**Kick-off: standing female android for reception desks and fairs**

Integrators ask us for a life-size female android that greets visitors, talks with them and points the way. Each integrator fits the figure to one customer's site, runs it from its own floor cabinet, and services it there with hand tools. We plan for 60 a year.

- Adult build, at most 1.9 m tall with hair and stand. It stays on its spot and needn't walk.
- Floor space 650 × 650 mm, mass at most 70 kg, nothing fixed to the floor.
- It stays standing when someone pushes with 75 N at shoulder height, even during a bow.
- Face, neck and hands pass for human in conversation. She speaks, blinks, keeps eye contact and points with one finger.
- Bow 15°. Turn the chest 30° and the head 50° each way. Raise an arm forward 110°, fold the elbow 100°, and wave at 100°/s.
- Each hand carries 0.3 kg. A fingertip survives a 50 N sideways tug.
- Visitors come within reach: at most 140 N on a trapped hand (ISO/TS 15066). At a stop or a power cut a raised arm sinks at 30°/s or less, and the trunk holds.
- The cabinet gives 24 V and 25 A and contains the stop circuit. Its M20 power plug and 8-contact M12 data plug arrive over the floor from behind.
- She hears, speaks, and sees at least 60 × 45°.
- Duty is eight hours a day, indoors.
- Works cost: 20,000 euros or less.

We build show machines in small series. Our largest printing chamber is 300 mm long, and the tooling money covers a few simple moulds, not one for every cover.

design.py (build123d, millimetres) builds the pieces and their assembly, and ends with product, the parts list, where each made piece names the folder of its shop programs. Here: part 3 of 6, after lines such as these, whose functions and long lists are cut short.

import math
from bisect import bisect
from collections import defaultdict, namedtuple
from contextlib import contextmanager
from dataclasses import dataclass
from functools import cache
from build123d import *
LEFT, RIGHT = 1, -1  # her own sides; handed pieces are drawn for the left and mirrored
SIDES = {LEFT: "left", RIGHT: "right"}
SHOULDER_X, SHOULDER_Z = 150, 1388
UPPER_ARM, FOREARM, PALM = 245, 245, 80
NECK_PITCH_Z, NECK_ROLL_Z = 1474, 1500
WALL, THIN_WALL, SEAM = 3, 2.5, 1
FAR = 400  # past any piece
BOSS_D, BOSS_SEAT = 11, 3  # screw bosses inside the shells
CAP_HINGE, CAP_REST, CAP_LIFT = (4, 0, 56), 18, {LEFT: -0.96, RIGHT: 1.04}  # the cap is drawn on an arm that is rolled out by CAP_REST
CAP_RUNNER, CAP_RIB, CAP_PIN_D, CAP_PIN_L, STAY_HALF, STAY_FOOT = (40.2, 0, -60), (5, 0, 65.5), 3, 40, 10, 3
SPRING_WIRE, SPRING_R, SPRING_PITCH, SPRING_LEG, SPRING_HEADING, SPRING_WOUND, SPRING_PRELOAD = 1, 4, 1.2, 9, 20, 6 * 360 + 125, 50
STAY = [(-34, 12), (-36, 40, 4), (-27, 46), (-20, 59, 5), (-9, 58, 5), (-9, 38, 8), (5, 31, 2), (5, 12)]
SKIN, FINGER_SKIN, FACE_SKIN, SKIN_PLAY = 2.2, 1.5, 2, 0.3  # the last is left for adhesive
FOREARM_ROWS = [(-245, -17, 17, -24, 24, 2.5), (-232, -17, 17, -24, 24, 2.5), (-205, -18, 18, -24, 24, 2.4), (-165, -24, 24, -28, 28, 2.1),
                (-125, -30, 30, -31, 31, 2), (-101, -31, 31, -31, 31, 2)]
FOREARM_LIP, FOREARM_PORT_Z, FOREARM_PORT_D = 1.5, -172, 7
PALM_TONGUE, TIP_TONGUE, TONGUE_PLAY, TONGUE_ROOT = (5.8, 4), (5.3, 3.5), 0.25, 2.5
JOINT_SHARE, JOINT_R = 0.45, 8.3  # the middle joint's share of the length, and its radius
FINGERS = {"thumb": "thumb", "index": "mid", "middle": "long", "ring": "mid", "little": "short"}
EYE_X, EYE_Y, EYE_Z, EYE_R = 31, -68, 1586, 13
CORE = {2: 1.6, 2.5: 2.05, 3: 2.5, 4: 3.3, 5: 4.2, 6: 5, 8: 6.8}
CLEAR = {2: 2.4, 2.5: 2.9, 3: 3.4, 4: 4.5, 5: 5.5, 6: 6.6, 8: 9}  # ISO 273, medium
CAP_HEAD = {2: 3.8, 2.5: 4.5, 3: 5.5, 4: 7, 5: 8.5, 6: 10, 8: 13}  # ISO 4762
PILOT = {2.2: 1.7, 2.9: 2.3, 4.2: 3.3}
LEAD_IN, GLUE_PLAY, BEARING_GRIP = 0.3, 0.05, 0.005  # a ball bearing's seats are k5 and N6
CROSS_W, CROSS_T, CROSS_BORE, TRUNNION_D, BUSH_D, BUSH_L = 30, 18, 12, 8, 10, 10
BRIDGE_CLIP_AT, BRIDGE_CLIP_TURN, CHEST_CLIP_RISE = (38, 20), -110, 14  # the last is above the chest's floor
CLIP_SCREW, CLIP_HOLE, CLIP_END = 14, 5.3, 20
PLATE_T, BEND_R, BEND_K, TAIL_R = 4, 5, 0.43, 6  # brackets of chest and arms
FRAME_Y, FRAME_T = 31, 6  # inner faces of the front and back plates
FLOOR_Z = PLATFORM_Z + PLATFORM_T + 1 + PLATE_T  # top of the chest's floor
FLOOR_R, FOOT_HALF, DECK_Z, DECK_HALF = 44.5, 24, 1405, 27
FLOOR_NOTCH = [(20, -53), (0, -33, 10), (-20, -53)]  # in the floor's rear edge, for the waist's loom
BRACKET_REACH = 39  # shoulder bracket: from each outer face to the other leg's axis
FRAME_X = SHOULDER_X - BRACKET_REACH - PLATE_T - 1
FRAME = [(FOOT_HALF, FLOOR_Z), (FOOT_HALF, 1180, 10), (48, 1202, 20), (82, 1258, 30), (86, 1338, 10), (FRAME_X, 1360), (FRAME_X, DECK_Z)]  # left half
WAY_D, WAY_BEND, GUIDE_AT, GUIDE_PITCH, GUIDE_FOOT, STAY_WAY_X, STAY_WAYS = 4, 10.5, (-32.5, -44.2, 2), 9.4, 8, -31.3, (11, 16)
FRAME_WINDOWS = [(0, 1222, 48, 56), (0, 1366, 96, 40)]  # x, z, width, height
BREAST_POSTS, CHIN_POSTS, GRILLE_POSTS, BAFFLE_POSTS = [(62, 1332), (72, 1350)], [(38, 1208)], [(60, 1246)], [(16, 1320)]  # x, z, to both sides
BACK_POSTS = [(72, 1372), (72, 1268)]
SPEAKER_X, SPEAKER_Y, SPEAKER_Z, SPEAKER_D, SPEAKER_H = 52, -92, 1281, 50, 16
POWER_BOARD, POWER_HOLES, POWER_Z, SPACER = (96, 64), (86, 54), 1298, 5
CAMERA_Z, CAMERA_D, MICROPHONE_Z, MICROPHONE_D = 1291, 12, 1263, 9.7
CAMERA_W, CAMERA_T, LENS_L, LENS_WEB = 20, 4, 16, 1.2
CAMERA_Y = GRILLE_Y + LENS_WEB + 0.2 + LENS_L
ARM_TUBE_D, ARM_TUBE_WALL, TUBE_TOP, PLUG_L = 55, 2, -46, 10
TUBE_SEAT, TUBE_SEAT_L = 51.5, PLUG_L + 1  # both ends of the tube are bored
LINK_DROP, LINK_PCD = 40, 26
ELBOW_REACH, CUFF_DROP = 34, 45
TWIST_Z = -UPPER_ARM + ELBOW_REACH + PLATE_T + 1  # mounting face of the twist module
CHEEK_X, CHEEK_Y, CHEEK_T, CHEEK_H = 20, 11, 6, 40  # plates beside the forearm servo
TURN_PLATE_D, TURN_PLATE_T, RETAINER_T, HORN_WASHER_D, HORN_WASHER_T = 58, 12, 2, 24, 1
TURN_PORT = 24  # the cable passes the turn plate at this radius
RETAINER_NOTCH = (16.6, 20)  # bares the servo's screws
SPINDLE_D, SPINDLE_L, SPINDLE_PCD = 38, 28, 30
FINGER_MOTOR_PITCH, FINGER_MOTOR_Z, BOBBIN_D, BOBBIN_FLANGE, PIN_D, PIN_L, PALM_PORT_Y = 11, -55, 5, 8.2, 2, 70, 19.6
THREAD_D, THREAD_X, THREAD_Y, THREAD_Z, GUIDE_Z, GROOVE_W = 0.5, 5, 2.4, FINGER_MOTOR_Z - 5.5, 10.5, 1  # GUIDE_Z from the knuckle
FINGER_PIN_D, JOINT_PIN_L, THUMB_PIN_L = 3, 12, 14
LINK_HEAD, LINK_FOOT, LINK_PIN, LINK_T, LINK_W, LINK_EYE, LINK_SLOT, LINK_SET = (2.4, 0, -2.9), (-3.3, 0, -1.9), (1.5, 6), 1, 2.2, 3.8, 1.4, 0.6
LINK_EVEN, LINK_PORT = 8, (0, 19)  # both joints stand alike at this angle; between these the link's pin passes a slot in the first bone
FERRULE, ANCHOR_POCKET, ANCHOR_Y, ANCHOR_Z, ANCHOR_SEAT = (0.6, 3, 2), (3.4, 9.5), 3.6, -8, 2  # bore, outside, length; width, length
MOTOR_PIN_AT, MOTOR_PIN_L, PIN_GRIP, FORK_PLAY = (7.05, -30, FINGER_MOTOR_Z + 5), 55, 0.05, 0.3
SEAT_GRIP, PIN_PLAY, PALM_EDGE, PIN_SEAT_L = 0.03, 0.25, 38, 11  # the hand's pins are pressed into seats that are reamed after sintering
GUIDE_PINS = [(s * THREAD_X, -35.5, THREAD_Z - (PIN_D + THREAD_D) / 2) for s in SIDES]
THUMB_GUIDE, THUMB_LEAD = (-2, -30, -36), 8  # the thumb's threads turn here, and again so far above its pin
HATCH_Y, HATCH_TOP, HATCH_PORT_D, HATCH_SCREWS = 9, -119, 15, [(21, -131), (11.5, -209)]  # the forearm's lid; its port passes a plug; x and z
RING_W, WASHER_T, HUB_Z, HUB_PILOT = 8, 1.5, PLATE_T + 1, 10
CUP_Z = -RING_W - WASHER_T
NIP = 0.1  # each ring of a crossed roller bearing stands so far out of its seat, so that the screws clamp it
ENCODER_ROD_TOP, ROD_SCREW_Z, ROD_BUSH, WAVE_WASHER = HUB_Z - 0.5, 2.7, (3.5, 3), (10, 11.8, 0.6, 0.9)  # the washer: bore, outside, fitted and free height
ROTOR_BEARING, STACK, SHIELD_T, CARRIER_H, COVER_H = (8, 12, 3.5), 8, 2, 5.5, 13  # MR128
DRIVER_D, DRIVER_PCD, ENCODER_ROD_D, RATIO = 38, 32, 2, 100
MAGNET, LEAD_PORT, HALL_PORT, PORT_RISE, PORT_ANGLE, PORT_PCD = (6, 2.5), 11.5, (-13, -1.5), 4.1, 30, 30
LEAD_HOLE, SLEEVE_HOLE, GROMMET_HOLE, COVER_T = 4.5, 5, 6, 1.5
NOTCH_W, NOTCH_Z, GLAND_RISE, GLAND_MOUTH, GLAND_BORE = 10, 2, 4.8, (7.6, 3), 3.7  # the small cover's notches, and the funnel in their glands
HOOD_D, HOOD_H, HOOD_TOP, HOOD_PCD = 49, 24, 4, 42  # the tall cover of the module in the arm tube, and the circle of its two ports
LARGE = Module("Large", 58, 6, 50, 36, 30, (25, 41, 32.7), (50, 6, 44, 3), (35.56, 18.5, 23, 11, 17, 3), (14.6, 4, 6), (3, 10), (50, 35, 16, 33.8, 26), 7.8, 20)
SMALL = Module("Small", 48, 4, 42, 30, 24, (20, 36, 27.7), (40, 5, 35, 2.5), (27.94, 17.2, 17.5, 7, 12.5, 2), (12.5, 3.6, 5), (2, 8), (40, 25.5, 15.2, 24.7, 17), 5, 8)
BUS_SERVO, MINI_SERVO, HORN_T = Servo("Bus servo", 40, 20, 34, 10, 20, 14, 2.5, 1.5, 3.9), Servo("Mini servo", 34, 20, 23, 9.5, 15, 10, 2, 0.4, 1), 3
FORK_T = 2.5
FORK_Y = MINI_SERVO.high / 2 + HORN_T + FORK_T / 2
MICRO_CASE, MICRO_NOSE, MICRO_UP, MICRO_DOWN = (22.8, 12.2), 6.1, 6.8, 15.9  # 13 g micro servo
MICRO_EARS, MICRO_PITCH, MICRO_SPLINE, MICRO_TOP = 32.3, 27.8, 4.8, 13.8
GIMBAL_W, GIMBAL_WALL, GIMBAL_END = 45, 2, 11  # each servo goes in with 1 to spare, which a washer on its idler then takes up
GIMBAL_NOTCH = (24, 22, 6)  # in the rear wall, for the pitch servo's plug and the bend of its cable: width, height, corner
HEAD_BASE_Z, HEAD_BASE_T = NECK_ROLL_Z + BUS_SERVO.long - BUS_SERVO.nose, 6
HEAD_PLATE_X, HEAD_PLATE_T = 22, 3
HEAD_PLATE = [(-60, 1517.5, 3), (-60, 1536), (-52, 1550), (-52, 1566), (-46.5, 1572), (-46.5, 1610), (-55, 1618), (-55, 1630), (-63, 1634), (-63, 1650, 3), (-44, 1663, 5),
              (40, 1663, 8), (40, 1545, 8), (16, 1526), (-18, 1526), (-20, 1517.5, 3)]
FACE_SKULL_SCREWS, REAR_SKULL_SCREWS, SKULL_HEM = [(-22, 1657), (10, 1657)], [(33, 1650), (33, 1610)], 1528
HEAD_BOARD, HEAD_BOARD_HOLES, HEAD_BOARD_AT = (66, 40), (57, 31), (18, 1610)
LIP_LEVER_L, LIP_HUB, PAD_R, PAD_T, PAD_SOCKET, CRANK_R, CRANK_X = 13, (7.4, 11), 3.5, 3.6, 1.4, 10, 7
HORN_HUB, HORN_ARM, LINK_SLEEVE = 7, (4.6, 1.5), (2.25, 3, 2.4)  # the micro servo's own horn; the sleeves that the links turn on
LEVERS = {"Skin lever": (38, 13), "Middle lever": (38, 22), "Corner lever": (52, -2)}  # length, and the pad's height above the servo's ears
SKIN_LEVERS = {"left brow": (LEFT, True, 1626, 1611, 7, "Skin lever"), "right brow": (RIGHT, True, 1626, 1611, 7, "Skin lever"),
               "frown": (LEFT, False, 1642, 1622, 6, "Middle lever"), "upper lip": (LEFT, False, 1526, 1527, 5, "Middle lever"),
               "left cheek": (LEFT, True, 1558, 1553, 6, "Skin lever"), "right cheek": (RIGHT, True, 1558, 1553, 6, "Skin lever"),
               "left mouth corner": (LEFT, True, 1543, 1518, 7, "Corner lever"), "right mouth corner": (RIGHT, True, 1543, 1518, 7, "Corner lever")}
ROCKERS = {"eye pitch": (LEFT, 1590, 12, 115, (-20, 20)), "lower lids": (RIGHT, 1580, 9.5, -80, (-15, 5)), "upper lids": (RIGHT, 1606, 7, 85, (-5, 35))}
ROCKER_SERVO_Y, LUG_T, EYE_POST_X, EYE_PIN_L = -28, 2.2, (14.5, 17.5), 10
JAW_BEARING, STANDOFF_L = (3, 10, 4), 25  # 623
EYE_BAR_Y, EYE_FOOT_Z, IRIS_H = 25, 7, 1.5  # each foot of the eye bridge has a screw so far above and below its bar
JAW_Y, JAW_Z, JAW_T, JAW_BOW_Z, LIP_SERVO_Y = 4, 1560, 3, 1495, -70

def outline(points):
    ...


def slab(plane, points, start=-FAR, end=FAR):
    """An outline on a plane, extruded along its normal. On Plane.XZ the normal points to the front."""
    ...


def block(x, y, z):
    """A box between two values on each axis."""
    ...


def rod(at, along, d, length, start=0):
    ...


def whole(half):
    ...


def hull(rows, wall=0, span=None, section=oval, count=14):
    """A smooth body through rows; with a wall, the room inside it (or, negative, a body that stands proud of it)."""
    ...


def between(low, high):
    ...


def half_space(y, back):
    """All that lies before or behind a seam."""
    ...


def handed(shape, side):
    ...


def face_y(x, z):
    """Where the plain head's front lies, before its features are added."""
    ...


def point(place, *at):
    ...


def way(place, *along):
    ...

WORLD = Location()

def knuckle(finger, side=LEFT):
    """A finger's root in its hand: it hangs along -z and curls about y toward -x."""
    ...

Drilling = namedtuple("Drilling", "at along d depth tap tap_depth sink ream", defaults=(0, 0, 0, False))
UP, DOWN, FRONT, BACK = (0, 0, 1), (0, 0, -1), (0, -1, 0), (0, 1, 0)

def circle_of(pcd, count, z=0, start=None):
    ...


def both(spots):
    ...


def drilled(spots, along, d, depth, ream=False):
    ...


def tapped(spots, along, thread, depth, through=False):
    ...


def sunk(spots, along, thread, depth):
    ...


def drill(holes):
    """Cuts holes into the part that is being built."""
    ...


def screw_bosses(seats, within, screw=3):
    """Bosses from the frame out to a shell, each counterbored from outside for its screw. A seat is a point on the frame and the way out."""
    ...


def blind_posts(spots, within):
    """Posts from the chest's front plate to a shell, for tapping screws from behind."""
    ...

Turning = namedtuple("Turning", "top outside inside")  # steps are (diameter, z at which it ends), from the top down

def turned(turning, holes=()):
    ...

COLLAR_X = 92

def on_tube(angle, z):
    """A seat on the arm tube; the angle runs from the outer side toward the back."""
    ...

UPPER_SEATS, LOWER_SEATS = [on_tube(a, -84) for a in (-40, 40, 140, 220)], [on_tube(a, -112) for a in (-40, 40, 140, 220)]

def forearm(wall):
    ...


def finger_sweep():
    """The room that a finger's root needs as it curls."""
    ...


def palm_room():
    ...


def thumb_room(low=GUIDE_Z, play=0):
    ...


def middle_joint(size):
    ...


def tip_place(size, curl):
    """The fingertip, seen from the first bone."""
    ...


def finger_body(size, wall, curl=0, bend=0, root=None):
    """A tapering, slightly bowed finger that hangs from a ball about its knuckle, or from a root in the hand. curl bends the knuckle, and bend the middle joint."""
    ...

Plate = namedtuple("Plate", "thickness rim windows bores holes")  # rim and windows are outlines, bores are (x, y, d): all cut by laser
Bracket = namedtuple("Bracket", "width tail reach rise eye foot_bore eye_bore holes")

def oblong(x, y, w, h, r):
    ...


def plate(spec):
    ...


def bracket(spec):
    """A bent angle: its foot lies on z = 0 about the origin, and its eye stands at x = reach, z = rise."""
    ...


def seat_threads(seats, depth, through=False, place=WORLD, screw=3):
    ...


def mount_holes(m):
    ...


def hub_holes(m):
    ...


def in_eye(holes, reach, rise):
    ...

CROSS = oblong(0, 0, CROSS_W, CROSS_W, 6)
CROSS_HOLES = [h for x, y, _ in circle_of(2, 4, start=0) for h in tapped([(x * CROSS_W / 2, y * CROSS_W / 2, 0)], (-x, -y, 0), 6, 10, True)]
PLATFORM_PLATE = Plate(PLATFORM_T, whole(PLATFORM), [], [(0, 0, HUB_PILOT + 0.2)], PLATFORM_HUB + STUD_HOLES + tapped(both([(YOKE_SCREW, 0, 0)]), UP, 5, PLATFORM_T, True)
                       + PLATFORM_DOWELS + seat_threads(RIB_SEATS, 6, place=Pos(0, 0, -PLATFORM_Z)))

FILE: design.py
def make_waist_cross():
    with BuildPart() as cross:
        with BuildSketch():
            add(Face(outline(CROSS)))
            Circle(CROSS_BORE / 2, mode=Mode.SUBTRACT)
        extrude(amount=CROSS_T / 2, both=True)
        drill(CROSS_HOLES)
    return cross.part


def make_waist_platform():
    return plate(PLATFORM_PLATE)


# ================================================================ chest frame
EDGE_Y = FRAME_Y + FRAME_T / 2  # screws into the edges of the front and back plates
FLOOR_SCREWS, DECK_SCREWS, SHOULDER_SCREWS = (-19, -8, 8, 19), (-18, 18), (-20, 8)
FLOOR_EDGE = sunk([(x, s * EDGE_Y, PLATE_T) for x in FLOOR_SCREWS for s in SIDES], DOWN, 3, PLATE_T)
FLOOR = Plate(PLATE_T, (Circle(FLOOR_R) - Face(outline(FLOOR_NOTCH))).face(), [], [(0, 0, LARGE.hub_d + 1)], mount_holes(LARGE) + FLOOR_EDGE)
SHOULDER_EDGE = sunk(both([(EDGE_Y, z, PLATE_T) for z in SHOULDER_SCREWS]), DOWN, 3, PLATE_T)
SHOULDER_PLATE = Plate(PLATE_T, whole([(41, -31, 8), (41, 14, 6), (14, 31, 20)]), [], [(0, 0, LARGE.hub_d + 1)], mount_holes(LARGE) + SHOULDER_EDGE)
DECK_EDGE = sunk([(x, s * EDGE_Y, PLATE_T) for x in DECK_SCREWS for s in SIDES], DOWN, 3, PLATE_T)
CHEEK_SPOTS = both([(CHEEK_X, -CHEEK_Y), (CHEEK_X, CHEEK_Y)])
DECK = Plate(PLATE_T, whole([(DECK_HALF, -39, 3), (DECK_HALF, 52, 5)]), [oblong(0, BUS_SERVO.long / 2 - BUS_SERVO.nose, BUS_SERVO.wide + 1, BUS_SERVO.long + 1, 1)],
             [(0, -TURN_PORT, 7)], DECK_EDGE + tapped([(x, y, PLATE_T) for x, y in CHEEK_SPOTS], DOWN, 3, PLATE_T, True))
COVER_POSTS = BREAST_POSTS + CHIN_POSTS + GRILLE_POSTS + BAFFLE_POSTS
FRAME_EDGES = (tapped([(x, FLOOR_Z, FRAME_T / 2) for x in FLOOR_SCREWS], BACK, 3, 7)
               + tapped([(x, DECK_Z, FRAME_T / 2) for x in DECK_SCREWS], FRONT, 3, 7)
               + [h for s in SIDES for h in tapped([(s * FRAME_X, SHOULDER_Z + z, FRAME_T / 2) for z in SHOULDER_SCREWS], (-s, 0, 0), 3, 7)])
COLLAR_SPOTS = both([(COLLAR_X, DECK_Z, FRAME_T / 2)])
POWER_SPOTS = [(x, y) for x, y, _ in oblong(0, 0, *POWER_HOLES, 0)]
GUIDE_SCREW = (FRAME_X - GUIDE_FOOT / 2, SHOULDER_Z + GUIDE_AT[2], 0)
GUIDE_FRONT = GUIDE_AT[1] - WAY_D / 2 - 1.3
FRONT_FRAME = Plate(FRAME_T, whole(FRAME), [oblong(*w, 8) for w in FRAME_WINDOWS], [(0, SPEAKER_Z, 30)],
                    FRAME_EDGES + drilled(COLLAR_SPOTS, FRONT, 3, 6)
                    + drilled([(x, z, 0) for x, z in both(COVER_POSTS)], UP, CLEAR[3], FRAME_T) + tapped(both([GUIDE_SCREW]), UP, 3, FRAME_T, True))
BACK_FRAME = FRONT_FRAME._replace(bores=FRONT_FRAME.bores + [(x, z, 11) for x, z in both(COVER_POSTS)],  # a driver reaches the front covers' screws through these
                                  holes=FRAME_EDGES + tapped(COLLAR_SPOTS, FRONT, 3, 7) + tapped([(CLIP_SCREW, FLOOR_Z + CHEST_CLIP_RISE, 0)], UP, 5, FRAME_T, True)
                                  + tapped([(x, z, 0) for x, z in both(BACK_POSTS)] + [(x, POWER_Z + z, 0) for x, z in POWER_SPOTS], UP, 3, FRAME_T, True))


def make_chest_floor():
    return plate(FLOOR)


def make_chest_front_plate():
    return plate(FRONT_FRAME)


def make_chest_back_plate():
    return plate(BACK_FRAME)


def make_shoulder_plate():
    return plate(SHOULDER_PLATE)


def make_neck_deck():
    return plate(DECK)


def cable_way(start, along, centre):
    """A quarter turn of a cable's channel."""
    return Solid.revolve(Face(Wire.make_circle(WAY_D / 2, Plane(start, z_dir=along))), 90, Axis(centre, (Vector(start) - centre).cross(Vector(along))))


def make_cable_guide():
    """Straddles the shoulder plate's front edge, and turns an arm's two cables round it toward the pitch axis. Drawn about the shoulder's centre."""
    (x, y, _), edge, half = GUIDE_AT, FRAME_X - SHOULDER_X, (GUIDE_PITCH + WAY_D) / 2 + 1
    heel, toe, seat, mouth = edge - GUIDE_FOOT, x + WAY_D / 2 + 1, -FRAME_Y - FRAME_T, y + WAY_BEND
    with BuildPart() as guide:
        with BuildSketch():
            add(Face(outline([(heel, seat), (heel, GUIDE_FRONT), (toe, GUIDE_FRONT, 6), (toe, mouth), (edge + PLATE_T, mouth), (edge + PLATE_T, seat)])))
        extrude(amount=half, both=True)
        add(block((edge - 0.1, edge + PLATE_T + 0.1), (-SHOULDER_PLATE.rim[0][0] - 0.2, 0), (-half, half)), mode=Mode.SUBTRACT)
        for z in (-GUIDE_PITCH / 2, GUIDE_PITCH / 2):
            turn = (x - WAY_BEND, y, z)
            add([rod(turn, (-1, 0, 0), WAY_D, 20), cable_way(turn, (1, 0, 0), (x - WAY_BEND, mouth, z))], mode=Mode.SUBTRACT)
        add(rod((GUIDE_SCREW[0] - SHOULDER_X, seat, 0), FRONT, CLEAR[3], 20), mode=Mode.SUBTRACT)
    return guide.part


def make_speaker_baffle():
    with BuildPart() as baffle:
        with BuildSketch(Plane.XZ.offset(-SPEAKER_Y)):
            add(Face(outline(whole([(26, 1326, 5), (36, 1310), (SPEAKER_X + 29, 1310, 28), (SPEAKER_X + 34, 1242, 6), (56, 1230, 5)]))))
        extrude(amount=-WALL - 2)
        add(slab(Plane.XZ, oblong(0, CAMERA_Z, CAMERA_W + 4, CAMERA_W + 4, 2), -SPEAKER_Y, -CAMERA_Y - CAMERA_T / 2))  # the camera's pedestal
        add(slab(Plane.XZ, oblong(0, CAMERA_Z, CAMERA_W + 0.3, CAMERA_W + 0.3, 0.3), -CAMERA_Y - CAMERA_T), mode=Mode.SUBTRACT)
        add([rod((x, SPEAKER_Y, SPEAKER_Z), BACK, d, deep) for x in (-SPEAKER_X, SPEAKER_X) for d, deep in ((SPEAKER_D + 0.3, 2), (SPEAKER_D - 4, 9))], mode=Mode.SUBTRACT)
        add([rod((0, SPEAKER_Y, z), BACK, d + 0.2, 9) for z, d in ((CAMERA_Z, CAMERA_D), (MICROPHONE_Z, MICROPHONE_D))], mode=Mode.SUBTRACT)
        add([rod((x, SPEAKER_Y, z), BACK, BOSS_D + 1, 9) for x, z in both(GRILLE_POSTS)], mode=Mode.SUBTRACT)
        blind_posts(BAFFLE_POSTS, half_space(SPEAKER_Y + 1, True))
    return baffle.part


# ================================================================ joint modules
def spline_spots(m, z):
    return circle_of(m.spline[2], 6, z, 0)


def cover_spots(m, z):
    return circle_of(m.od - 4, 3, z)


def gear_housing(m):
    end = m.seat - m.spline[1] / 2 + 0.2
    return (Turning(-NIP, [(m.od, end)], [(m.ring[1] - BEARING_GRIP, -RING_W), (round(m.cup[0] + 2), m.seat), (m.spline[0] + 0.03, end)]),
            tapped(circle_of(m.mount_pcd, m.screws, -NIP), DOWN, 3, 7) + tapped(spline_spots(m, m.seat), UP, m.spline[3], 6))


def spline_screw_z(m):
    return m.seat - 11


def motor_housing(m):
    screw = m.spline[3]
    return (Turning(m.seat - m.spline[1] / 2, [(m.od, m.back)],
                    [(m.spline[0] + 0.03, m.web), (round(m.cup[0] + 1), m.web - 0.5), (17, m.journal + 1), (10.6, m.journal), (ROTOR_BEARING[1] - BEARING_GRIP, m.room),
                     (m.motor[0] - 0.2, m.stack), (m.motor[0] + 0.04, m.back)]),
            drilled(spline_spots(m, m.room), UP, CLEAR[screw], m.web - m.room) + drilled(spline_spots(m, m.room), UP, CAP_HEAD[screw] + 0.2, spline_screw_z(m) - m.room)
            + tapped(cover_spots(m, m.back), UP, 2, 6) + tapped([(0, m.od / 2, m.stack - STACK / 2)], FRONT, 2.5, 4.5, True)
            + [Drilling((0, m.od / 2, m.dog), FRONT, CORE[2.5], m.od / 2 - 8, 2.5, 3.5)])  # the last is the set screw's way in


def drive_pins(m, z, depth):
    return drilled(circle_of(m.cup[4] + 1.5, 2, z), UP, m.pin[0], depth)

def output_hub(m):
    end, face, rim = CUP_Z - 2, NIP - RING_W, m.hub_d / 2
    return (Turning(HUB_Z + 2, [(HUB_PILOT, HUB_Z), (m.hub_d, 0.5), (m.ring[0] + 6, 0), (m.ring[0] + 0.01, face), (m.cup[3] - 0.03, end)], [(0, end)]),
            tapped(circle_of(m.hub_pcd, m.screws, HUB_Z), DOWN, 3, HUB_Z, True) + tapped(circle_of(m.cup[4], 6, face, 0), UP, m.cup[5], 6.5) + drive_pins(m, face, m.pin[1] - 4)
            + drilled([(0, 0, end)], UP, ENCODER_ROD_D + 0.05, ENCODER_ROD_TOP - end + 0.5)
            + drilled([(rim, 0, ROD_SCREW_Z)], (-1, 0, 0), CLEAR[2], rim - 5) + tapped([(5, 0, ROD_SCREW_Z)], (-1, 0, 0), 2, 4.8, True))


def clamp_washer(m):
    return Plate(WASHER_T, Circle(m.ring[0] / 2 + 3).face(), [], [(0, 0, m.cup[3] + 0.2)],
                 drilled(circle_of(m.cup[4], 6, 0, 0), UP, CLEAR[m.cup[5]], WASHER_T) + drive_pins(m, 0, WASHER_T))


def rotor_shaft(m):
    journal = ROTOR_BEARING[0] + BEARING_GRIP
    return Turning(m.seat - 0.2, [(m.wave[2] - 0.03, m.web - m.wave[1]), (journal, m.room), (9.2, m.stack + 2), (m.motor[4] - 0.04, m.stack - STACK - 1),
                                  (9.2, m.tail + ROTOR_BEARING[2]), (journal, m.tail)], [(ROD_BUSH[0], m.tail)]), drilled([(0, m.wave[2] / 2, m.dog)], FRONT, 2.1, 1.7)


def end_shield(m):
    """The rear bearing floats in it, on a wave washer."""
    end = m.back - SHIELD_T
    return (Turning(m.back + 2.5, [(16, m.back + 1), (m.motor[0], m.back), (m.od, end)], [(ROTOR_BEARING[1] + 0.015, m.back - 1), (10, end)]),
            drilled(cover_spots(m, end), UP, CLEAR[2], SHIELD_T) + tapped(circle_of(DRIVER_PCD, 2, end), UP, 2, SHIELD_T + 1, True)
            + drilled([(LEAD_PORT, 0, end), (*HALL_PORT, end)], UP, LEAD_HOLE, SHIELD_T + 1))


def cover_ports(m):
    """The cables leave through the rim, straight out of their plugs: by sleeved holes in the large cover, by notches in the small one."""
    return [Drilling((x, y, z), (-2 * x / m.od, -2 * y / m.od, 0), SLEEVE_HOLE, 5) for x, y, z in circle_of(m.od, 3, m.end + PORT_RISE, PORT_ANGLE)[:2] if m == LARGE]


def cover_notches(m):
    """Each notch runs out along x of its place. It is open toward the end shield, so the cover goes on over the plugged cables."""
    return [Pos(0, 0, m.end) * Rot(0, 0, angle) for angle in (PORT_ANGLE, 180 - PORT_ANGLE) if m == SMALL]


def end_cover(m):
    return (Turning(m.back - SHIELD_T, [(m.od, m.end)], [(m.motor[0], m.end + COVER_T), (0, m.end)]),
            drilled(cover_spots(m, m.end), UP, CLEAR[2], COVER_H) + cover_ports(m))


def make_gear_housing(m):
    return turned(*gear_housing(m))


def make_motor_housing(m):
    return turned(*motor_housing(m))


def make_output_hub(m):
    return turned(*output_hub(m))


def make_clamp_washer(m):
    return plate(clamp_washer(m))


def make_rotor_shaft(m):
    return turned(*rotor_shaft(m))


def make_end_shield(m):
    return turned(*end_shield(m))


def make_end_cover(m):
    blank = turned(*end_cover(m))
    with BuildPart() as cover:
        add(blank)
        for notch in cover_notches(m):
            add(notch * block((PORT_PCD / 2, m.od), (-NOTCH_W / 2, NOTCH_W / 2), (NOTCH_Z, COVER_H)), mode=Mode.SUBTRACT)
    return cover.part


def make_twist_hood():
    """Leaves 13 over the driver board, in which the cores turn up from their plugs. It slides down both cables, which are then bonded in its top."""
    lugs = cover_spots(SMALL, 0)
    with BuildPart() as hood:
        with BuildSketch():
            Circle(HOOD_D / 2)
        extrude(amount=-HOOD_H)
        with BuildSketch():
            Circle(HOOD_D / 2 - COVER_T)
            with Locations(lugs):
                Circle(2.9, mode=Mode.SUBTRACT)
        extrude(amount=HOOD_TOP - HOOD_H, mode=Mode.SUBTRACT)
        drill(drilled(lugs, DOWN, CLEAR[2], COVER_H) + drilled(cover_spots(SMALL, -HOOD_H), UP, CAP_HEAD[2] + 0.2, HOOD_H - COVER_H)
              + drilled(circle_of(HOOD_PCD, 3, -HOOD_H, PORT_ANGLE)[:2], UP, GLAND_BORE, HOOD_TOP))
        with BuildSketch(Plane.XY.offset(-COVER_H)), PolarLocations(HOOD_D / 2, 3, 60):  # the counterbores are open to the outside
            Rectangle(HOOD_D - SMALL.od + 4, CAP_HEAD[2])
        extrude(amount=COVER_H - HOOD_H, mode=Mode.SUBTRACT)
    return hood.part


def make_cable_gland():
    """Bonded on a cable's jacket. Its lips take the pull on the cover's wall, and the four cores fan out flat in its funnel toward the plug."""
    bore, od, play = SMALL.motor[0], SMALL.od, 0.2
    layers = (bore - 1.8, bore - play, NOTCH_W + 3), (bore - 1, od + 1, NOTCH_W - play), (od + play, od + 3, NOTCH_W + 3)
    with BuildPart() as gland:
        for inside, outside, wide in layers:
            add(ring(inside, outside, NOTCH_Z, COVER_H) & block((0, od), (-wide / 2, wide / 2), (0, COVER_H)))
        with BuildSketch(Plane.YZ.offset(DRIVER_D / 2 - 1)), Locations((0, GLAND_RISE)):
            Ellipse(GLAND_MOUTH[0] / 2, GLAND_MOUTH[1] / 2)
        with BuildSketch(Plane.YZ.offset(od / 2 + 2)), Locations((0, GLAND_RISE)):
            Circle(GLAND_BORE / 2)
        loft(mode=Mode.SUBTRACT)
    return gland.part


def magnet_z(m):
    return m.back - SHIELD_T - 0.2 - MAGNET[1]


def make_encoder_rod(m):
    """Carries the output's angle through the hollow rotor shaft to the sensor on the driver board."""
    with BuildPart() as pin:
        with BuildSketch(Plane.XY.offset(magnet_z(m))):
            Circle(ENCODER_ROD_D / 2)
        extrude(amount=ENCODER_ROD_TOP - magnet_z(m))
    return pin.part


def make_board_carrier():
    ports = [(LEAD_PORT, 0), (HALL_PORT[0], -HALL_PORT[1])]
    with BuildPart() as carrier:
        with BuildSketch():
            Circle(DRIVER_D / 2)
            Circle(DRIVER_PCD / 2 - 1.5, mode=Mode.SUBTRACT)
            with Locations(ports):
                Circle(4)
        extrude(amount=1.5)
        with BuildSketch():
            with PolarLocations(DRIVER_PCD / 2, 2, 90):
                Circle(2.6)
        extrude(amount=CARRIER_H)
        with BuildSketch():  # bushes that line the end shield's holes, for the motor's and the Hall sensors' leads
            with Locations(ports):
                Circle(LEAD_HOLE / 2 - 0.15)
        extrude(amount=-SHIELD_T - 1)
        with Locations(ports):
            Hole(1.3)
        with PolarLocations(DRIVER_PCD / 2, 2, 90):
            Hole(CLEAR[2] / 2)
    return carrier.part


# ================================================================ arm links
SHOULDER_BRACKET = Bracket(40, 20, BRACKET_REACH, BRACKET_REACH, 29.5, HUB_PILOT + 0.2, LARGE.hub_d + 1, hub_holes(LARGE) + in_eye(mount_holes(LARGE), BRACKET_REACH, BRACKET_REACH))
LINK_REACH = BRACKET_REACH + HUB_Z
ARM_LINK = Bracket(36, 18, LINK_REACH, LINK_DROP, 20, 12, HUB_PILOT + 0.2, sunk(circle_of(LINK_PCD, 4, PLATE_T), DOWN, 4, PLATE_T) + in_eye(hub_holes(LARGE), LINK_REACH, LINK_DROP))
ELBOW_BRACKET = Bracket(34, 20, ELBOW_REACH, ELBOW_REACH, 24.5, HUB_PILOT + 0.2, SMALL.hub_d + 1, hub_holes(SMALL) + in_eye(mount_holes(SMALL), ELBOW_REACH, ELBOW_REACH))
FOREARM_LINK = Bracket(33, 26, ELBOW_REACH + HUB_Z, CUFF_DROP, 18, 12, HUB_PILOT + 0.2,
                       sunk([(x, y, PLATE_T) for x, y in CHEEK_SPOTS], DOWN, 3, PLATE_T) + in_eye(hub_holes(SMALL), ELBOW_REACH + HUB_Z, CUFF_DROP))
TUBE_BORE = ARM_TUBE_D - 2 * ARM_TUBE_WALL
ARM_TUBE = Turning(TUBE_TOP, [(ARM_TUBE_D, TWIST_Z)], [(TUBE_SEAT, TUBE_TOP - TUBE_SEAT_L), (TUBE_BORE, TWIST_Z + TUBE_SEAT_L), (TUBE_SEAT, TWIST_Z)])
TUBE_HEAD = Turning(-LINK_DROP, [(ARM_TUBE_D, TUBE_TOP), (TUBE_SEAT - 0.1, TUBE_TOP - PLUG_L)], [(12, TUBE_TOP - 2), (TUBE_BORE - 12, TUBE_TOP - PLUG_L)])
TUBE_SCREWS = [h for at, out in (on_tube(a, TUBE_TOP - PLUG_L / 2) for a in range(0, 360, 60)) for h in sunk([at], tuple(-Vector(out)), 3, ARM_TUBE_WALL + 0.5)]
TUBE_HEAD_HOLES = (tapped(circle_of(LINK_PCD, 4, -LINK_DROP), DOWN, 4, 8, True)
                   + [t for h in TUBE_SCREWS for t in tapped([tuple(Vector(h.at) + Vector(h.along) * (ARM_TUBE_D - TUBE_SEAT) / 2)], h.along, 3, 7, True)])
TUBE_FOOT = Turning(PLATE_T, [(ARM_TUBE_D, 0), (TUBE_SEAT - 0.1, -PLUG_L)], [(SMALL.hub_d + 1, 0), (SMALL.od + 0.1, -PLUG_L)])
TUBE_PORTS = [on_tube(0, -68), on_tube(180, -68), on_tube(90, -123)]
TUBE_HOLES = seat_threads(UPPER_SEATS + LOWER_SEATS, ARM_TUBE_WALL + 1, True, screw=2) + [Drilling(at, tuple(-Vector(out)), 20, 6) for at, out in TUBE_PORTS] + TUBE_SCREWS
CHEEK = Plate(CHEEK_T, oblong(0, 0, 2 * CHEEK_Y + 7, CHEEK_H, 1), [], [],
              [h for s in SIDES for h in tapped(both([(CHEEK_Y, s * CHEEK_H / 2, CHEEK_T / 2)]), (0, -s, 0), 3, 7)] + tapped([(0, 0, 0)], UP, 3, CHEEK_T, True))


def servo_face_spots(servo, z):
    return [(servo.nose + 6 - servo.long, s * 6.5, z) for s in SIDES]


def horn_spots(servo, z):
    """Four screws in the driving horn, two in the idler."""
    return circle_of(servo.pcd, 4 if z > 0 else 2, z, 45)


SERVO_END = [(u, v) for u in (-5, 5) for v in (-10, 10)]  # threads in the bus servo's end: across, along its axis
TURN_SEAT, TURN_FEET, TURN_CABLE = TURN_PLATE_T - RING_W, [(y, x) for x, y in CHEEK_SPOTS], drilled([(TURN_PORT, 0, 0)], UP, GROMMET_HOLE, TURN_PLATE_T)
TURN_PLATE = Turning(TURN_PLATE_T - NIP, [(TURN_PLATE_D, 0)], [(SMALL.ring[1] - BEARING_GRIP, TURN_SEAT), (SMALL.hub_d + 1, 2.5), (26, 0)])
TURN_PLATE_SERVO = sunk(servo_face_spots(BUS_SERVO, TURN_PLATE.top), DOWN, 2.5, TURN_PLATE.top)
TURN_PLATE_HOLES = drilled([(*at, 0) for at in TURN_FEET], UP, CLEAR[3], TURN_PLATE_T) + TURN_PLATE_SERVO + TURN_CABLE
RETAINER_SCREWS = sunk([(*at, RETAINER_T) for at in TURN_FEET], DOWN, 3, RETAINER_T)
RETAINER = Plate(RETAINER_T, (Circle(TURN_PLATE_D / 2) - Pos(-TURN_PLATE_D / 2, 0) * RectangleRounded(*RETAINER_NOTCH, 3)).face(), [], [(0, 0, SMALL.hub_d + 1)],
                 RETAINER_SCREWS + [h._replace(depth=RETAINER_T) for h in TURN_CABLE])
HORN_WASHER = Plate(HORN_WASHER_T, Circle(HORN_WASHER_D / 2).face(), [], [(0, 0, 6)], drilled(horn_spots(BUS_SERVO, HORN_WASHER_T), DOWN, CLEAR[2.5], HORN_WASHER_T))
SPINDLE_TOP, SPINDLE_SIDE, SPINDLE_FLOOR, SPINDLE_END = HORN_T + SPINDLE_L, 23, 15, TURN_SEAT + NIP
SPINDLE = Turning(SPINDLE_TOP, [(SPINDLE_D, TURN_PLATE_T + RETAINER_T + 0.5), (SMALL.ring[0] + 6, TURN_PLATE_T), (SMALL.ring[0] + 0.01, SPINDLE_END)], [(20, SPINDLE_FLOOR), (0, SPINDLE_END)])
SPINDLE_HORN = drilled(horn_spots(BUS_SERVO, SPINDLE_FLOOR), DOWN, CLEAR[2.5], SPINDLE_FLOOR - SPINDLE_END)
SPINDLE_HOLES = (SPINDLE_HORN + drilled([(0, 0, SPINDLE_END)], UP, 6, SPINDLE_FLOOR - SPINDLE_END) + tapped(circle_of(SPINDLE_PCD, 2, SPINDLE_TOP, 0), DOWN, 3, 7)
                 + [h for s in SIDES for h in tapped([(0, s * SPINDLE_D / 2, SPINDLE_SIDE)], (0, -s, 0), 3, 10, True)])
TURN_Z = -CUFF_DROP - CHEEK_H
FORMER_SEATS = [((s * SPINDLE_D / 2, 0, TURN_Z - SPINDLE_SIDE), (s, 0, 0)) for s in SIDES]
WRIST_SERVO = Location(Plane((0, 0, -FOREARM), DOWN, FRONT))
WRIST_SERVO_HOLES = drilled(servo_face_spots(MINI_SERVO, MINI_SERVO.high / 2 + 2), DOWN, CLEAR[2], 3)
FORK_HOLES = [h for s in SIDES for h in sunk(horn_spots(MINI_SERVO, s * (FORK_Y + FORK_T / 2)), (0, 0, -s), 2, FORK_T)]  # flush, for the loom passes over them
HATCH_HOLES = drilled([(x, HATCH_Y + BOSS_SEAT, z) for x, z in both(HATCH_SCREWS)], FRONT, CLEAR[2], BOSS_SEAT)


def make_shoulder_bracket():
    return bracket(SHOULDER_BRACKET)


STAY_SCREWS = sunk([(x, BRACKET_REACH + STAY_FOOT, z) for x, z, _ in circle_of(LARGE.mount_pcd, LARGE.screws)[1:3]], FRONT, 3, STAY_FOOT)


def spring_wire():
    """The middle of the cap spring's wire, about the cap's pin: one leg lies on the stay, the other pushes a rib in the cap's top outward."""
    height = SPRING_PITCH * SPRING_WOUND / 360
    coil = Plane.XZ * Rot(0, 0, SPRING_HEADING - 90) * Edge.make_helix(SPRING_PITCH, height, SPRING_R, center=(0, 0, -height / 2))
    first, last = (Vector(SPRING_LEG, 0, 0).rotate(Axis.Y, -SPRING_HEADING - wound) for wound in (0, SPRING_WOUND))
    return Wire([Edge.make_line(coil @ 0 - first, coil @ 0), coil, Edge.make_line(coil @ 1, coil @ 1 + last)])


def make_cap_spring():
    path = spring_wire()
    with BuildPart() as spring:
        with BuildSketch(Plane(path @ 0, z_dir=path % 0)):
            Circle(SPRING_WIRE / 2)
        sweep(path=path)
    return spring.part


def make_cap_stay(side):
    pin = point(Rot(0, -CAP_REST, 0), *CAP_HINGE)
    floor = pin.Z + point(Rot(0, -CAP_LIFT[side], 0), *(spring_wire() @ 0)).Z - SPRING_WIRE / 2
    with BuildPart() as stay:
        add(slab(Plane.XZ, STAY, -BRACKET_REACH - STAY_FOOT, STAY_HALF))
        add(slab(Plane.YZ, [(0, 70), (0, floor), (STAY_HALF, floor), (STAY_HALF, 44), (28, 36), (50, 28), (50, 70)]), mode=Mode.SUBTRACT)
        add(rod(pin, BACK, 0.9 * (2 * SPRING_R - SPRING_WIRE), STAY_HALF))  # the spring's arbor
        add([rod((0, BRACKET_REACH, 0), FRONT, 2 * SHOULDER_BRACKET.eye + 1, 60), rod((0, 0, 0), BACK, 2 * ARM_LINK.eye + 1.5, 60)], mode=Mode.SUBTRACT)
        add(block((-FAR, FAR), (-FAR, BRACKET_REACH), (0, SHOULDER_BRACKET.width / 2 + 0.5)), mode=Mode.SUBTRACT)
        add(rod(pin, BACK, CAP_PIN_D + GLUE_PLAY, 20, -20), mode=Mode.SUBTRACT)
        bend = Vector(STAY_WAY_X, -STAY_HALF, SHOULDER_BRACKET.width / 2 + 0.5)
        add([cable_way(bend + (0, r, 0), UP, bend) for r in STAY_WAYS], mode=Mode.SUBTRACT)
        drill(STAY_SCREWS)
    return handed(stay.part, side)


def make_arm_link():
    return bracket(ARM_LINK)


def make_elbow_bracket():
    return bracket(ELBOW_BRACKET)


def make_forearm_link():
    return bracket(FOREARM_LINK)


def make_tube_head():
    return turned(TUBE_HEAD, TUBE_HEAD_HOLES)


def make_tube_foot():
    return turned(TUBE_FOOT, mount_holes(SMALL))


def make_arm_tube():
    return turned(ARM_TUBE, TUBE_HOLES)


def make_forearm_cheek():
    return plate(CHEEK)


def make_turn_plate():
    return turned(TURN_PLATE, TURN_PLATE_HOLES)


def make_bearing_retainer():
    return plate(RETAINER)


def make_horn_washer():
    return plate(HORN_WASHER)


def make_spindle():
    return turned(SPINDLE, SPINDLE_HOLES)


def moved(holes, place):
    return [h._replace(at=tuple(point(place, *h.at)), along=tuple(way(place, *h.along))) for h in holes]


@cache
def forearm_shell():
    top, floor = FOREARM_ROWS[-1][0] - FOREARM_LIP, -FOREARM + MINI_SERVO.long - MINI_SERVO.nose
    with BuildPart() as former:
        add(forearm(SKIN))
        pads = [block((x - math.copysign(3, x), math.copysign(FAR, x)), (HATCH_Y - 9, FAR), (z - 4, z + 4)) for x, z in both(HATCH_SCREWS)]
        add(hull(FOREARM_ROWS, SKIN + 2, (floor + 3, top + 1), count=10) - pads, mode=Mode.SUBTRACT)
        with BuildSketch(Plane.XY.offset(TURN_Z - SPINDLE_TOP)):  # sleeve on the spindle
            Circle(SPINDLE_D / 2 + 2)
            Circle(SPINDLE_D / 2 + 0.15, mode=Mode.SUBTRACT)
        extrude(amount=14)
        screw_bosses(FORMER_SEATS, hull(FOREARM_ROWS, SKIN + 1, (-130, top), count=4))
        add(block((-10.2, 10.2), (-MINI_SERVO.high / 2, MINI_SERVO.high / 2 + 0.3), (-FAR, floor)), mode=Mode.SUBTRACT)
        add(block((-4, 4), (HATCH_Y - 1, 30), (-FAR, floor + 4)), mode=Mode.SUBTRACT)  # cable way
        holes = moved(WRIST_SERVO_HOLES, WRIST_SERVO)
        drill(holes + drilled([h.at for h in holes], FRONT, 4.6, 12))
    return former.part


def make_forearm_former():
    with BuildPart() as former:
        add(forearm_shell())
        add(block((-FAR, FAR), (HATCH_Y, FAR), (-FAR, HATCH_TOP + SKIN_PLAY)), mode=Mode.SUBTRACT)
        drill([h._replace(d=PILOT[2.2], depth=11) for h in HATCH_HOLES])
    return former.part


def make_forearm_lid():
    """With it off, the hand board's sockets, the wrist servo's socket and the loom's whole way lie open."""
    with BuildPart() as lid:
        add(forearm_shell())
        add(block((-FAR, FAR), (HATCH_Y, FAR), (-FAR, HATCH_TOP)), mode=Mode.INTERSECT)
        add(rod((0, 0, FOREARM_PORT_Z), BACK, HATCH_PORT_D, 40), mode=Mode.SUBTRACT)
        drill(HATCH_HOLES + drilled([h.at for h in HATCH_HOLES], BACK, 4.6, 20))
    return lid.part


def finger_motor_place(finger):
    return Location(Plane((0, (list(FINGERS).index(finger) - 2) * FINGER_MOTOR_PITCH, FINGER_MOTOR_Z), (1, 0, 0), DOWN))


def pin_seat(d, half, place):
    return moved(drilled([(0, -half, 0)], (0, math.copysign(1, half), 0), d - SEAT_GRIP, 2 * abs(half), ream=True), place)


def palm_pin_seats(side):
    """In the thumb's tongue and the two outer fingers', at both ends of the guide pins, and at one end of the motors' pin."""
    tongues = [h for finger, way_in in (("thumb", 1), ("index", 1), ("little", -1)) for h in pin_seat(FINGER_PIN_D, way_in * PALM_TONGUE[1], knuckle(finger))]
    edges = [h for way_in, pins in ((1, (*GUIDE_PINS, MOTOR_PIN_AT)), (-1, GUIDE_PINS))
             for h in drilled([(x, -way_in * PALM_EDGE, z) for x, _, z in pins], (0, way_in, 0), PIN_D - SEAT_GRIP, PIN_SEAT_L, ream=True)]
    return [h._replace(at=(side * h.at[0], *h.at[1:]), along=(side * h.along[0], *h.along[1:])) for h in tongues + edges]


@cache
def palm_tongue():
    """Round toward the palm. Its square back corner is the stop that the finger is homed on, and each strand of the thread has a groove."""
    (r, half), floor, top = PALM_TONGUE, THREAD_X - THREAD_D / 2, GUIDE_Z + 3.5
    with BuildPart() as tongue:
        add(slab(Plane.XZ, [(-r, top), (-r, -r, r - 0.3), (r, -r, 2), (r, top)]))
        add(slab(Plane.YZ, whole([(half, -r), (half, GUIDE_Z + 0.3, TONGUE_ROOT), (half + 5, GUIDE_Z + 0.3), (half + 5, top)])), mode=Mode.INTERSECT)
        bed = rod((0, -r, 0), BACK, 2 * floor, 2 * r) + block((-floor, floor), (-r, r), (0, top))
        add([block((-FAR, FAR), (s * THREAD_Y - GROOVE_W / 2, s * THREAD_Y + GROOVE_W / 2), (-r, top)) - bed for s in SIDES], mode=Mode.SUBTRACT)
        add([block((-r, r), (-LINK_SLOT / 2, LINK_SLOT / 2), (-r, -0.5)), rod(LINK_HEAD, BACK, LINK_PIN[0], r, -r)], mode=Mode.SUBTRACT)
    return tongue.part


def make_palm_frame(side):
    floor, lintel, free = FINGER_MOTOR_Z - 11, THREAD_Z + 1.5, PALM_EDGE - PIN_SEAT_L
    with BuildPart() as palm:
        add(palm_room())
        add(thumb_room())
        add(knuckle("thumb") * finger_sweep(), mode=Mode.SUBTRACT)
        add([knuckle(finger) * (palm_tongue() & block((-FAR, FAR), (-wide, wide), (-FAR, FAR)))
             for finger in FINGERS for wide in [PALM_TONGUE[1] + 0.6 * TONGUE_ROOT * (finger != "thumb")]])
        for s, play in ((RIGHT, 0), (LEFT, FORK_PLAY)):  # the fork's prongs are bevelled to go over the horns, and the idler's has play
            inner, outer = s * (FORK_Y - FORK_T / 2 + play), s * (FORK_Y + FORK_T / 2)
            add(slab(Plane.XZ, whole([(7.5, 7.5, 7), (6, -21)])) & slab(Plane.YZ, [(inner, -22), (inner, 6.5), (inner + s, 7.6), (outer, 7.6), (outer, -22)]))
        add([finger_motor_place(finger) * block((-6, 20), (-5.05, 5.05), (-27, 1)) for finger in FINGERS], mode=Mode.SUBTRACT)
        add([finger_motor_place(finger) * block((-6, 20), (-BOBBIN_FLANGE / 2 - 0.5, BOBBIN_FLANGE / 2 + 0.5), (0, 11)) for finger in FINGERS], mode=Mode.SUBTRACT)
        add([block((s * THREAD_X, s * 20), (-29, 29), (floor, lintel)) for s in SIDES], mode=Mode.SUBTRACT)  # the threads run over the guide pins here
        add(block((-4, 20), (-24, 24), (-29, -21.5)), mode=Mode.SUBTRACT)  # leads
        add(slab(Plane.XY, oblong(10, PALM_PORT_Y, 24.4, 4.4, 2), -26, -18), mode=Mode.SUBTRACT)  # the loom is laid in from the back, with its plug on
        drill(moved(FORK_HOLES, Location(Plane((0, 0, 0), DOWN, FRONT)) * Rot(0, 0, 45 - 45 * side)))
        drill(palm_pin_seats(LEFT))
        add([knuckle(finger) * rod((0, -5, 0), BACK, FINGER_PIN_D + PIN_PLAY, 10) for finger in ("middle", "ring")], mode=Mode.SUBTRACT)
        add([rod((x, 0, z), BACK, PIN_D + 0.3, end, -free) for (x, _, z), end in zip((*GUIDE_PINS, MOTOR_PIN_AT), (free, free, PALM_EDGE))], mode=Mode.SUBTRACT)
        add([knuckle(finger) * slab(Plane.XY, oblong(s * (THREAD_X + 0.4), 0, 1.6, 2 * THREAD_Y + 3, 0.7), GUIDE_Z - 0.2, 16)
             for finger in FINGERS for s in SIDES if finger != "thumb"], mode=Mode.SUBTRACT)
        x, y, z = THUMB_GUIDE
        leads = [point(knuckle("thumb"), s * THREAD_X, s * side * THREAD_Y, THUMB_LEAD) - THUMB_GUIDE for s in SIDES]
        add(slab(Plane.YZ, [(y + 6, THREAD_Z + 0.4), (y + 0.7, THREAD_Z + 0.4, 2), (y + 0.7, z), (y - 1.7, z), (y - 1.7, THREAD_Z - 2), (y + 6, THREAD_Z - 2)], -3.2, 3.2), mode=Mode.SUBTRACT)
        add([block((x - 3, 20), (y - 1.7, y + 0.7), (FINGER_MOTOR_Z - 1, z + 2.5)), *(rod(THUMB_GUIDE, lead, 1.8, lead.length + 0.5, 1) for lead in leads)], mode=Mode.SUBTRACT)
    return handed(palm.part, side)


def thread_eyes(x):
    """Where a strand goes into a finger's first bone, and where it comes out in its pocket: the one from the back (x = 1) or from the palm's side (-1)."""
    return Vector(0, x * THREAD_Y, -PALM_TONGUE[0] - TONGUE_PLAY), Vector(0, x * ANCHOR_Y, ANCHOR_Z)


def link_ends(size, curl=LINK_EVEN, bend=LINK_EVEN):
    """The link's pins in the palm and in the fingertip, seen from the first bone."""
    return point(Rot(0, -curl, 0), *LINK_HEAD), point(tip_place(size, bend) * middle_joint(size), *LINK_FOOT)


def tip_bend(size, curl):
    """How far the link bends the middle joint at a knuckle's curl."""
    span, low, high = lambda *angles: math.dist(*link_ends(size, *angles)), curl - 10, curl + 10
    for _ in range(30):
        bend = (low + high) / 2
        low, high = (bend, high) if span(curl, bend) > span() else (low, bend)
    return bend


def finger_link(size):
    head, foot = link_ends(size)
    length = (foot - head).length
    shank = Rectangle(length, LINK_W, rotation=math.degrees(math.atan(2 * LINK_SET / length)))  # set aside at each eye, to pass the joints' pins
    rim = Pos(length / 2, 0) * shank + [Pos(x, 0) * Circle(LINK_EYE / 2) for x in (0, length)]
    return Plate(LINK_T, rim.face(), [], [], drilled([(0, 0, 0), (length, 0, 0)], UP, LINK_PIN[0] + 0.1, LINK_T))


def make_finger_link(size):
    return plate(finger_link(size))


def finger_pin_seat(size):
    return pin_seat(FINGER_PIN_D, JOINT_R - FINGER_SKIN, middle_joint(size))


def make_finger_bone(size):
    joint, (wide, long) = middle_joint(size), ANCHOR_POCKET
    with BuildPart() as bone:
        add(finger_body(size, FINGER_SKIN))
        add(joint * (between(0, FAR) + rod((0, -20, 0), BACK, 2 * TIP_TONGUE[0], 40) - slab(Plane.XZ, [(-4.8, -1), (-7.5, 6), (-20, 6), (-20, -1)])), mode=Mode.INTERSECT)
        for place, (r, half), out in ((WORLD, PALM_TONGUE, 1), (joint, TIP_TONGUE, -1)):  # forks
            add(place * block((-20, 20), (-half - TONGUE_PLAY, half + TONGUE_PLAY), (-out * (r + TONGUE_PLAY), out * 20)), mode=Mode.SUBTRACT)
        x, _, z = joint.position
        add(slab(Plane.XZ, [(-0.5, 0), (5.8, 0), (x + 0.5, z), (x - 5.8, z)], -LINK_SLOT / 2, LINK_SLOT / 2), mode=Mode.SUBTRACT)  # the link's way
        for s in SIDES:
            eye, seat = thread_eyes(s)
            add(slab(Plane.XY, oblong(0, seat.Y + s * wide, wide, 3 * wide, 1.2), ANCHOR_Z - long, ANCHOR_Z - ANCHOR_SEAT), mode=Mode.SUBTRACT)
            add([rod(seat, DOWN, wide - 0.2, 2 * ANCHOR_SEAT), rod(eye, seat - eye, 1.2, (seat - eye).length + 0.6, -1)], mode=Mode.SUBTRACT)
        pins = ((0, 0, 0), FINGER_PIN_D + PIN_PLAY), (joint.position, FINGER_PIN_D - SEAT_GRIP)
        add([rod(at, BACK, d, 20, -20) for at, d in pins], mode=Mode.SUBTRACT)
        start, end = (link_ends(size, bend=bend)[1] for bend in LINK_PORT)
        with BuildSketch(Plane.XZ):
            SlotCenterPoint(((start.X + end.X) / 2, (start.Z + end.Z) / 2), (end.X, end.Z), LINK_PIN[0] + 0.3)
        extrude(amount=20, both=True, mode=Mode.SUBTRACT)
    return bone.part


def make_fingertip_bone(size):
    joint, (r, half) = middle_joint(size), TIP_TONGUE
    shoulder = -r - TONGUE_ROOT
    with BuildPart() as bone:  # the last joint is set in a curve
        add(finger_body(size, FINGER_SKIN))
        add(joint * slab(Plane.YZ, whole([(half, 20), (half, shoulder, TONGUE_ROOT), (20, shoulder), (20, -FAR)])), mode=Mode.INTERSECT)
        add(joint * slab(Plane.XZ, [(-r, r, r - 0.3), (r, r, 2), (r, 1 - r), (40, -50), (40, -FAR), (-40, -FAR), (-40, -50), (-r, -r)]), mode=Mode.INTERSECT)
        add(joint * block((-20, 0.4), (-LINK_SLOT / 2, LINK_SLOT / 2), (LINK_FOOT[2] - LINK_EYE / 2 - 0.3, 20)), mode=Mode.SUBTRACT)
        add([joint * rod(at, BACK, d, 20, -20) for at, d in (((0, 0, 0), FINGER_PIN_D + PIN_PLAY), (LINK_FOOT, LINK_PIN[0]))], mode=Mode.SUBTRACT)
    return bone.part


def d_shaft(play, low, high):
    """The N20's 3 mm shaft with its flat."""
    return rod((0, 0, 0), UP, 3 + play, high, low) - block((-3, 3), (1 + play / 2, 3), (max(low, 1), high))

def make_bobbin():
    r, flange = BOBBIN_D / 2, BOBBIN_FLANGE / 2
    with BuildPart() as bobbin:
        with BuildSketch(Plane.XZ):
            Polygon((0, 1.5), (flange, 1.5), (flange, 2.5), (r, 4), (r, 7), (flange, 8.5), (flange, 9.5), (0, 9.5), align=None)
        revolve(axis=Axis.Z)
        add(d_shaft(-PIN_GRIP, 1, 10), mode=Mode.SUBTRACT)
        add(block((-0.4, 0.4), (r + 0.1, 5), (7, 10)), mode=Mode.SUBTRACT)  # a knot in the middle of the thread is caught in this slit
    return bobbin.part


# ================================================================ neck and head mechanism
NECK_FOOT_SERVO = sunk([(v, u, 0) for u, v in SERVO_END], UP, 2.5, PLATE_T)
NECK_FOOT_SPINDLE = sunk(circle_of(SPINDLE_PCD, 2, PLATE_T), DOWN, 3, PLATE_T)
NECK_FOOT = Plate(PLATE_T, Circle(20.5).face(), [], [], NECK_FOOT_SERVO + NECK_FOOT_SPINDLE)
PITCH_SERVO, ROLL_SERVO = Location(Plane((0, 0, NECK_PITCH_Z), UP, (1, 0, 0))), Location(Plane((0, 0, NECK_ROLL_Z), DOWN, BACK))
GIMBAL = Pos(-HORN_WASHER_T / 2, -HORN_WASHER_T / 2)
GIMBAL_HORN = [h for s in SIDES for h in drilled(horn_spots(BUS_SERVO, (s * GIMBAL_W - HORN_WASHER_T) / 2), (0, 0, -s), CLEAR[2.5], GIMBAL_WALL)]
GIMBAL_HOLES = moved(GIMBAL_HORN, GIMBAL.inverse() * PITCH_SERVO) + moved(GIMBAL_HORN, GIMBAL.inverse() * ROLL_SERVO)
HEAD_BASE_SERVO = drilled([(u, v, HEAD_BASE_T) for u, v in SERVO_END], DOWN, CLEAR[2.5], HEAD_BASE_T)
HEAD_BASE_SCREWS = (-9, 9)
HEAD_BASE = Plate(HEAD_BASE_T, oblong(0, 0, 2 * HEAD_PLATE_X, 29, 1), [], [],
                  HEAD_BASE_SERVO + [h for s in SIDES for h in tapped([(s * HEAD_PLATE_X, y, HEAD_BASE_T / 2) for y in HEAD_BASE_SCREWS], (-s, 0, 0), 3, 7)])
PLATE_OUT = HEAD_PLATE_X + HEAD_PLATE_T
JAW_SERVO = Location(Plane((PLATE_OUT + MINI_SERVO.high / 2, JAW_Y, JAW_Z), FRONT, (1, 0, 0)))
JAW_X = PLATE_OUT + MINI_SERVO.high + HORN_T
JAW_HORN = moved(drilled(horn_spots(MINI_SERVO, MINI_SERVO.high / 2 + HORN_T + JAW_T), DOWN, CLEAR[2], JAW_T), JAW_SERVO)
JAW_SEAT = drilled([(-JAW_X - JAW_T, JAW_Y, JAW_Z)], (1, 0, 0), JAW_BEARING[1] + 0.03, JAW_T, ream=True)
LIP_SERVO = Location(Plane((-sum(LIP_HUB) / 2, LIP_SERVO_Y, JAW_BOW_Z - 4), DOWN, (1, 0, 0)))
LIP_LEVER = LIP_SERVO * Rot(0, 0, -120)
EYES = Pos(0, EYE_Y, EYE_Z)
EYE_BRIDGE_SCREWS = {s: drilled([(s * PLATE_OUT, EYE_BAR_Y, z) for z in (-EYE_FOOT_Z, EYE_FOOT_Z)], (-s, 0, 0), PILOT[2.2], 11) for s in SIDES}
HUB_LOW, HUB_HIGH = MICRO_TOP - 2.7, HEAD_PLATE_X - CRANK_X  # a lever's hub, above the servo's ears
SKULL_SEATS = {back: [((s * PLATE_OUT, y, z), (s, 0, 0)) for s in SIDES for y, z in spots] for back, spots in ((False, FACE_SKULL_SCREWS), (True, REAR_SKULL_SCREWS))}
HEAD_BOARD_SPOTS = [(x, y) for x, y, _ in oblong(0, 0, *HEAD_BOARD_HOLES, 0)]


def toward(angle, r):
    """y and z of a point at an angle up from the front."""
    return -r * math.cos(math.radians(angle)), r * math.sin(math.radians(angle))


@cache
def face_servos():
    """For each micro servo: its plate, the place of its case, and the place of its lever."""
    found = {}
    for name, (side, outward, z, pad_z, _, lever) in SKIN_LEVERS.items():
        (x, sense), (length, pad) = (PLATE_OUT, 1) if outward else (HEAD_PLATE_X, -1), LEVERS[lever]
        pad_x, run = x + sense * pad, math.sqrt(length ** 2 - (pad_z - z) ** 2)
        slope = face_y(pad_x + 1, pad_z) - face_y(pad_x, pad_z)
        y = face_y(pad_x + 2, pad_z) + FACE_SKIN * math.hypot(1, slope) + PAD_R + run
        found[name] = side, (side * x, round(y, 1), z), side * sense, (0, -run, pad_z - z)
    for name, (side, z, _, angle, _) in ROCKERS.items():
        found[name] = side, (side * HEAD_PLATE_X, ROCKER_SERVO_Y, z), -side, (0, *toward(angle, 1))
    return {name: (side, Location(Plane(at, FRONT, (out, 0, 0))), Location(Plane(at, arm, (out, 0, 0)))) for name, (side, at, out, arm) in found.items()}


def head_plate(side):
    """Drawn flat, with the head's y and z as x and y."""
    axes = [tuple(case.position)[1:] for s, case, _ in face_servos().values() if s == side]
    middle, flat = MICRO_CASE[0] / 2 - MICRO_NOSE, lambda spots: [(y, z, 0) for y, z in spots]
    threads, plain = FACE_SKULL_SCREWS + REAR_SKULL_SCREWS, [(y, HEAD_BASE_Z + HEAD_BASE_T / 2) for y in HEAD_BASE_SCREWS]
    small = [(EYE_Y + EYE_BAR_Y, EYE_Z + s * EYE_FOOT_Z) for s in SIDES]
    crank_pins = [point(face_servos()[name][2], CRANK_R, 0, 0) for name, (s, *_) in ROCKERS.items() if (side, s) == (LEFT, RIGHT)]
    if side == LEFT:
        small += [(JAW_Y - x, JAW_Z + y) for x, y, _ in servo_face_spots(MINI_SERVO, 0)]
    else:
        threads, plain = threads + [(HEAD_BOARD_AT[0] + v, HEAD_BOARD_AT[1] + u) for u, v in HEAD_BOARD_SPOTS], plain + [(JAW_Y, JAW_Z)]
    return Plate(HEAD_PLATE_T, HEAD_PLATE, [oblong(y + middle, z, MICRO_CASE[0] + 0.3, MICRO_CASE[1] + 0.4, 0.4) for y, z in axes],
                 [(JAW_Y, JAW_Z, MINI_SERVO.horn + 2)] * (side == LEFT) + [(10, 1615, 14)] + [(at.Y, at.Z, CLEAR[3]) for at in crank_pins],
                 tapped(flat((y + middle + s * MICRO_PITCH / 2, z) for y, z in axes for s in SIDES), UP, 2, HEAD_PLATE_T, True)
                 + tapped(flat(threads), UP, 3, HEAD_PLATE_T, True) + drilled(flat(plain), UP, CLEAR[3], HEAD_PLATE_T) + drilled(flat(small), UP, CLEAR[2], HEAD_PLATE_T))


def make_neck_foot():
    return plate(NECK_FOOT)


def gimbal_notch():
    wide, high, r = GIMBAL_NOTCH
    return oblong(0, NECK_PITCH_Z - GIMBAL_END, wide, 2 * high, r)


def make_neck_gimbal():
    with BuildPart() as gimbal:
        with BuildSketch(Plane.XY.offset(NECK_PITCH_Z - GIMBAL_END)):
            RectangleRounded(GIMBAL_W, GIMBAL_W, GIMBAL_WALL)
            Rectangle(GIMBAL_W - 2 * GIMBAL_WALL, GIMBAL_W - 2 * GIMBAL_WALL, mode=Mode.SUBTRACT)
        extrude(amount=NECK_ROLL_Z - NECK_PITCH_Z + 2 * GIMBAL_END)
        add(slab(Plane.XZ, gimbal_notch(), -GIMBAL_W, 0), mode=Mode.SUBTRACT)
        drill(GIMBAL_HOLES)
    return gimbal.part


def make_head_base():
    return plate(HEAD_BASE)


def make_head_plate(side):
    return plate(head_plate(side))


def make_servo_crank():
    """Lies round the hub of the servo's own horn, and takes a screw through the horn's arm. It is also the root of each skin lever."""
    top = HUB_HIGH - HORN_ARM[1]
    with BuildPart() as crank:
        with BuildSketch(Plane.XY.offset(HUB_LOW)):
            Circle(HORN_HUB / 2 + 1.4)
            with Locations((CRANK_R / 2, 0)):
                Rectangle(CRANK_R, 4)
            Circle(HORN_HUB / 2 + 0.1, mode=Mode.SUBTRACT)
        extrude(amount=top - HUB_LOW)
        add(rod((CRANK_R, 0, top), DOWN, 5, 6))
        add(rod((CRANK_R, 0, top), DOWN, PILOT[2.2], 6), mode=Mode.SUBTRACT)
    return crank.part


def splined(d, low, high):
    """A servo's output spline; its fine teeth are drawn as twelve flats."""
    return slab(Plane.XY, [p[:2] for p in circle_of(d, 12)], low, high)
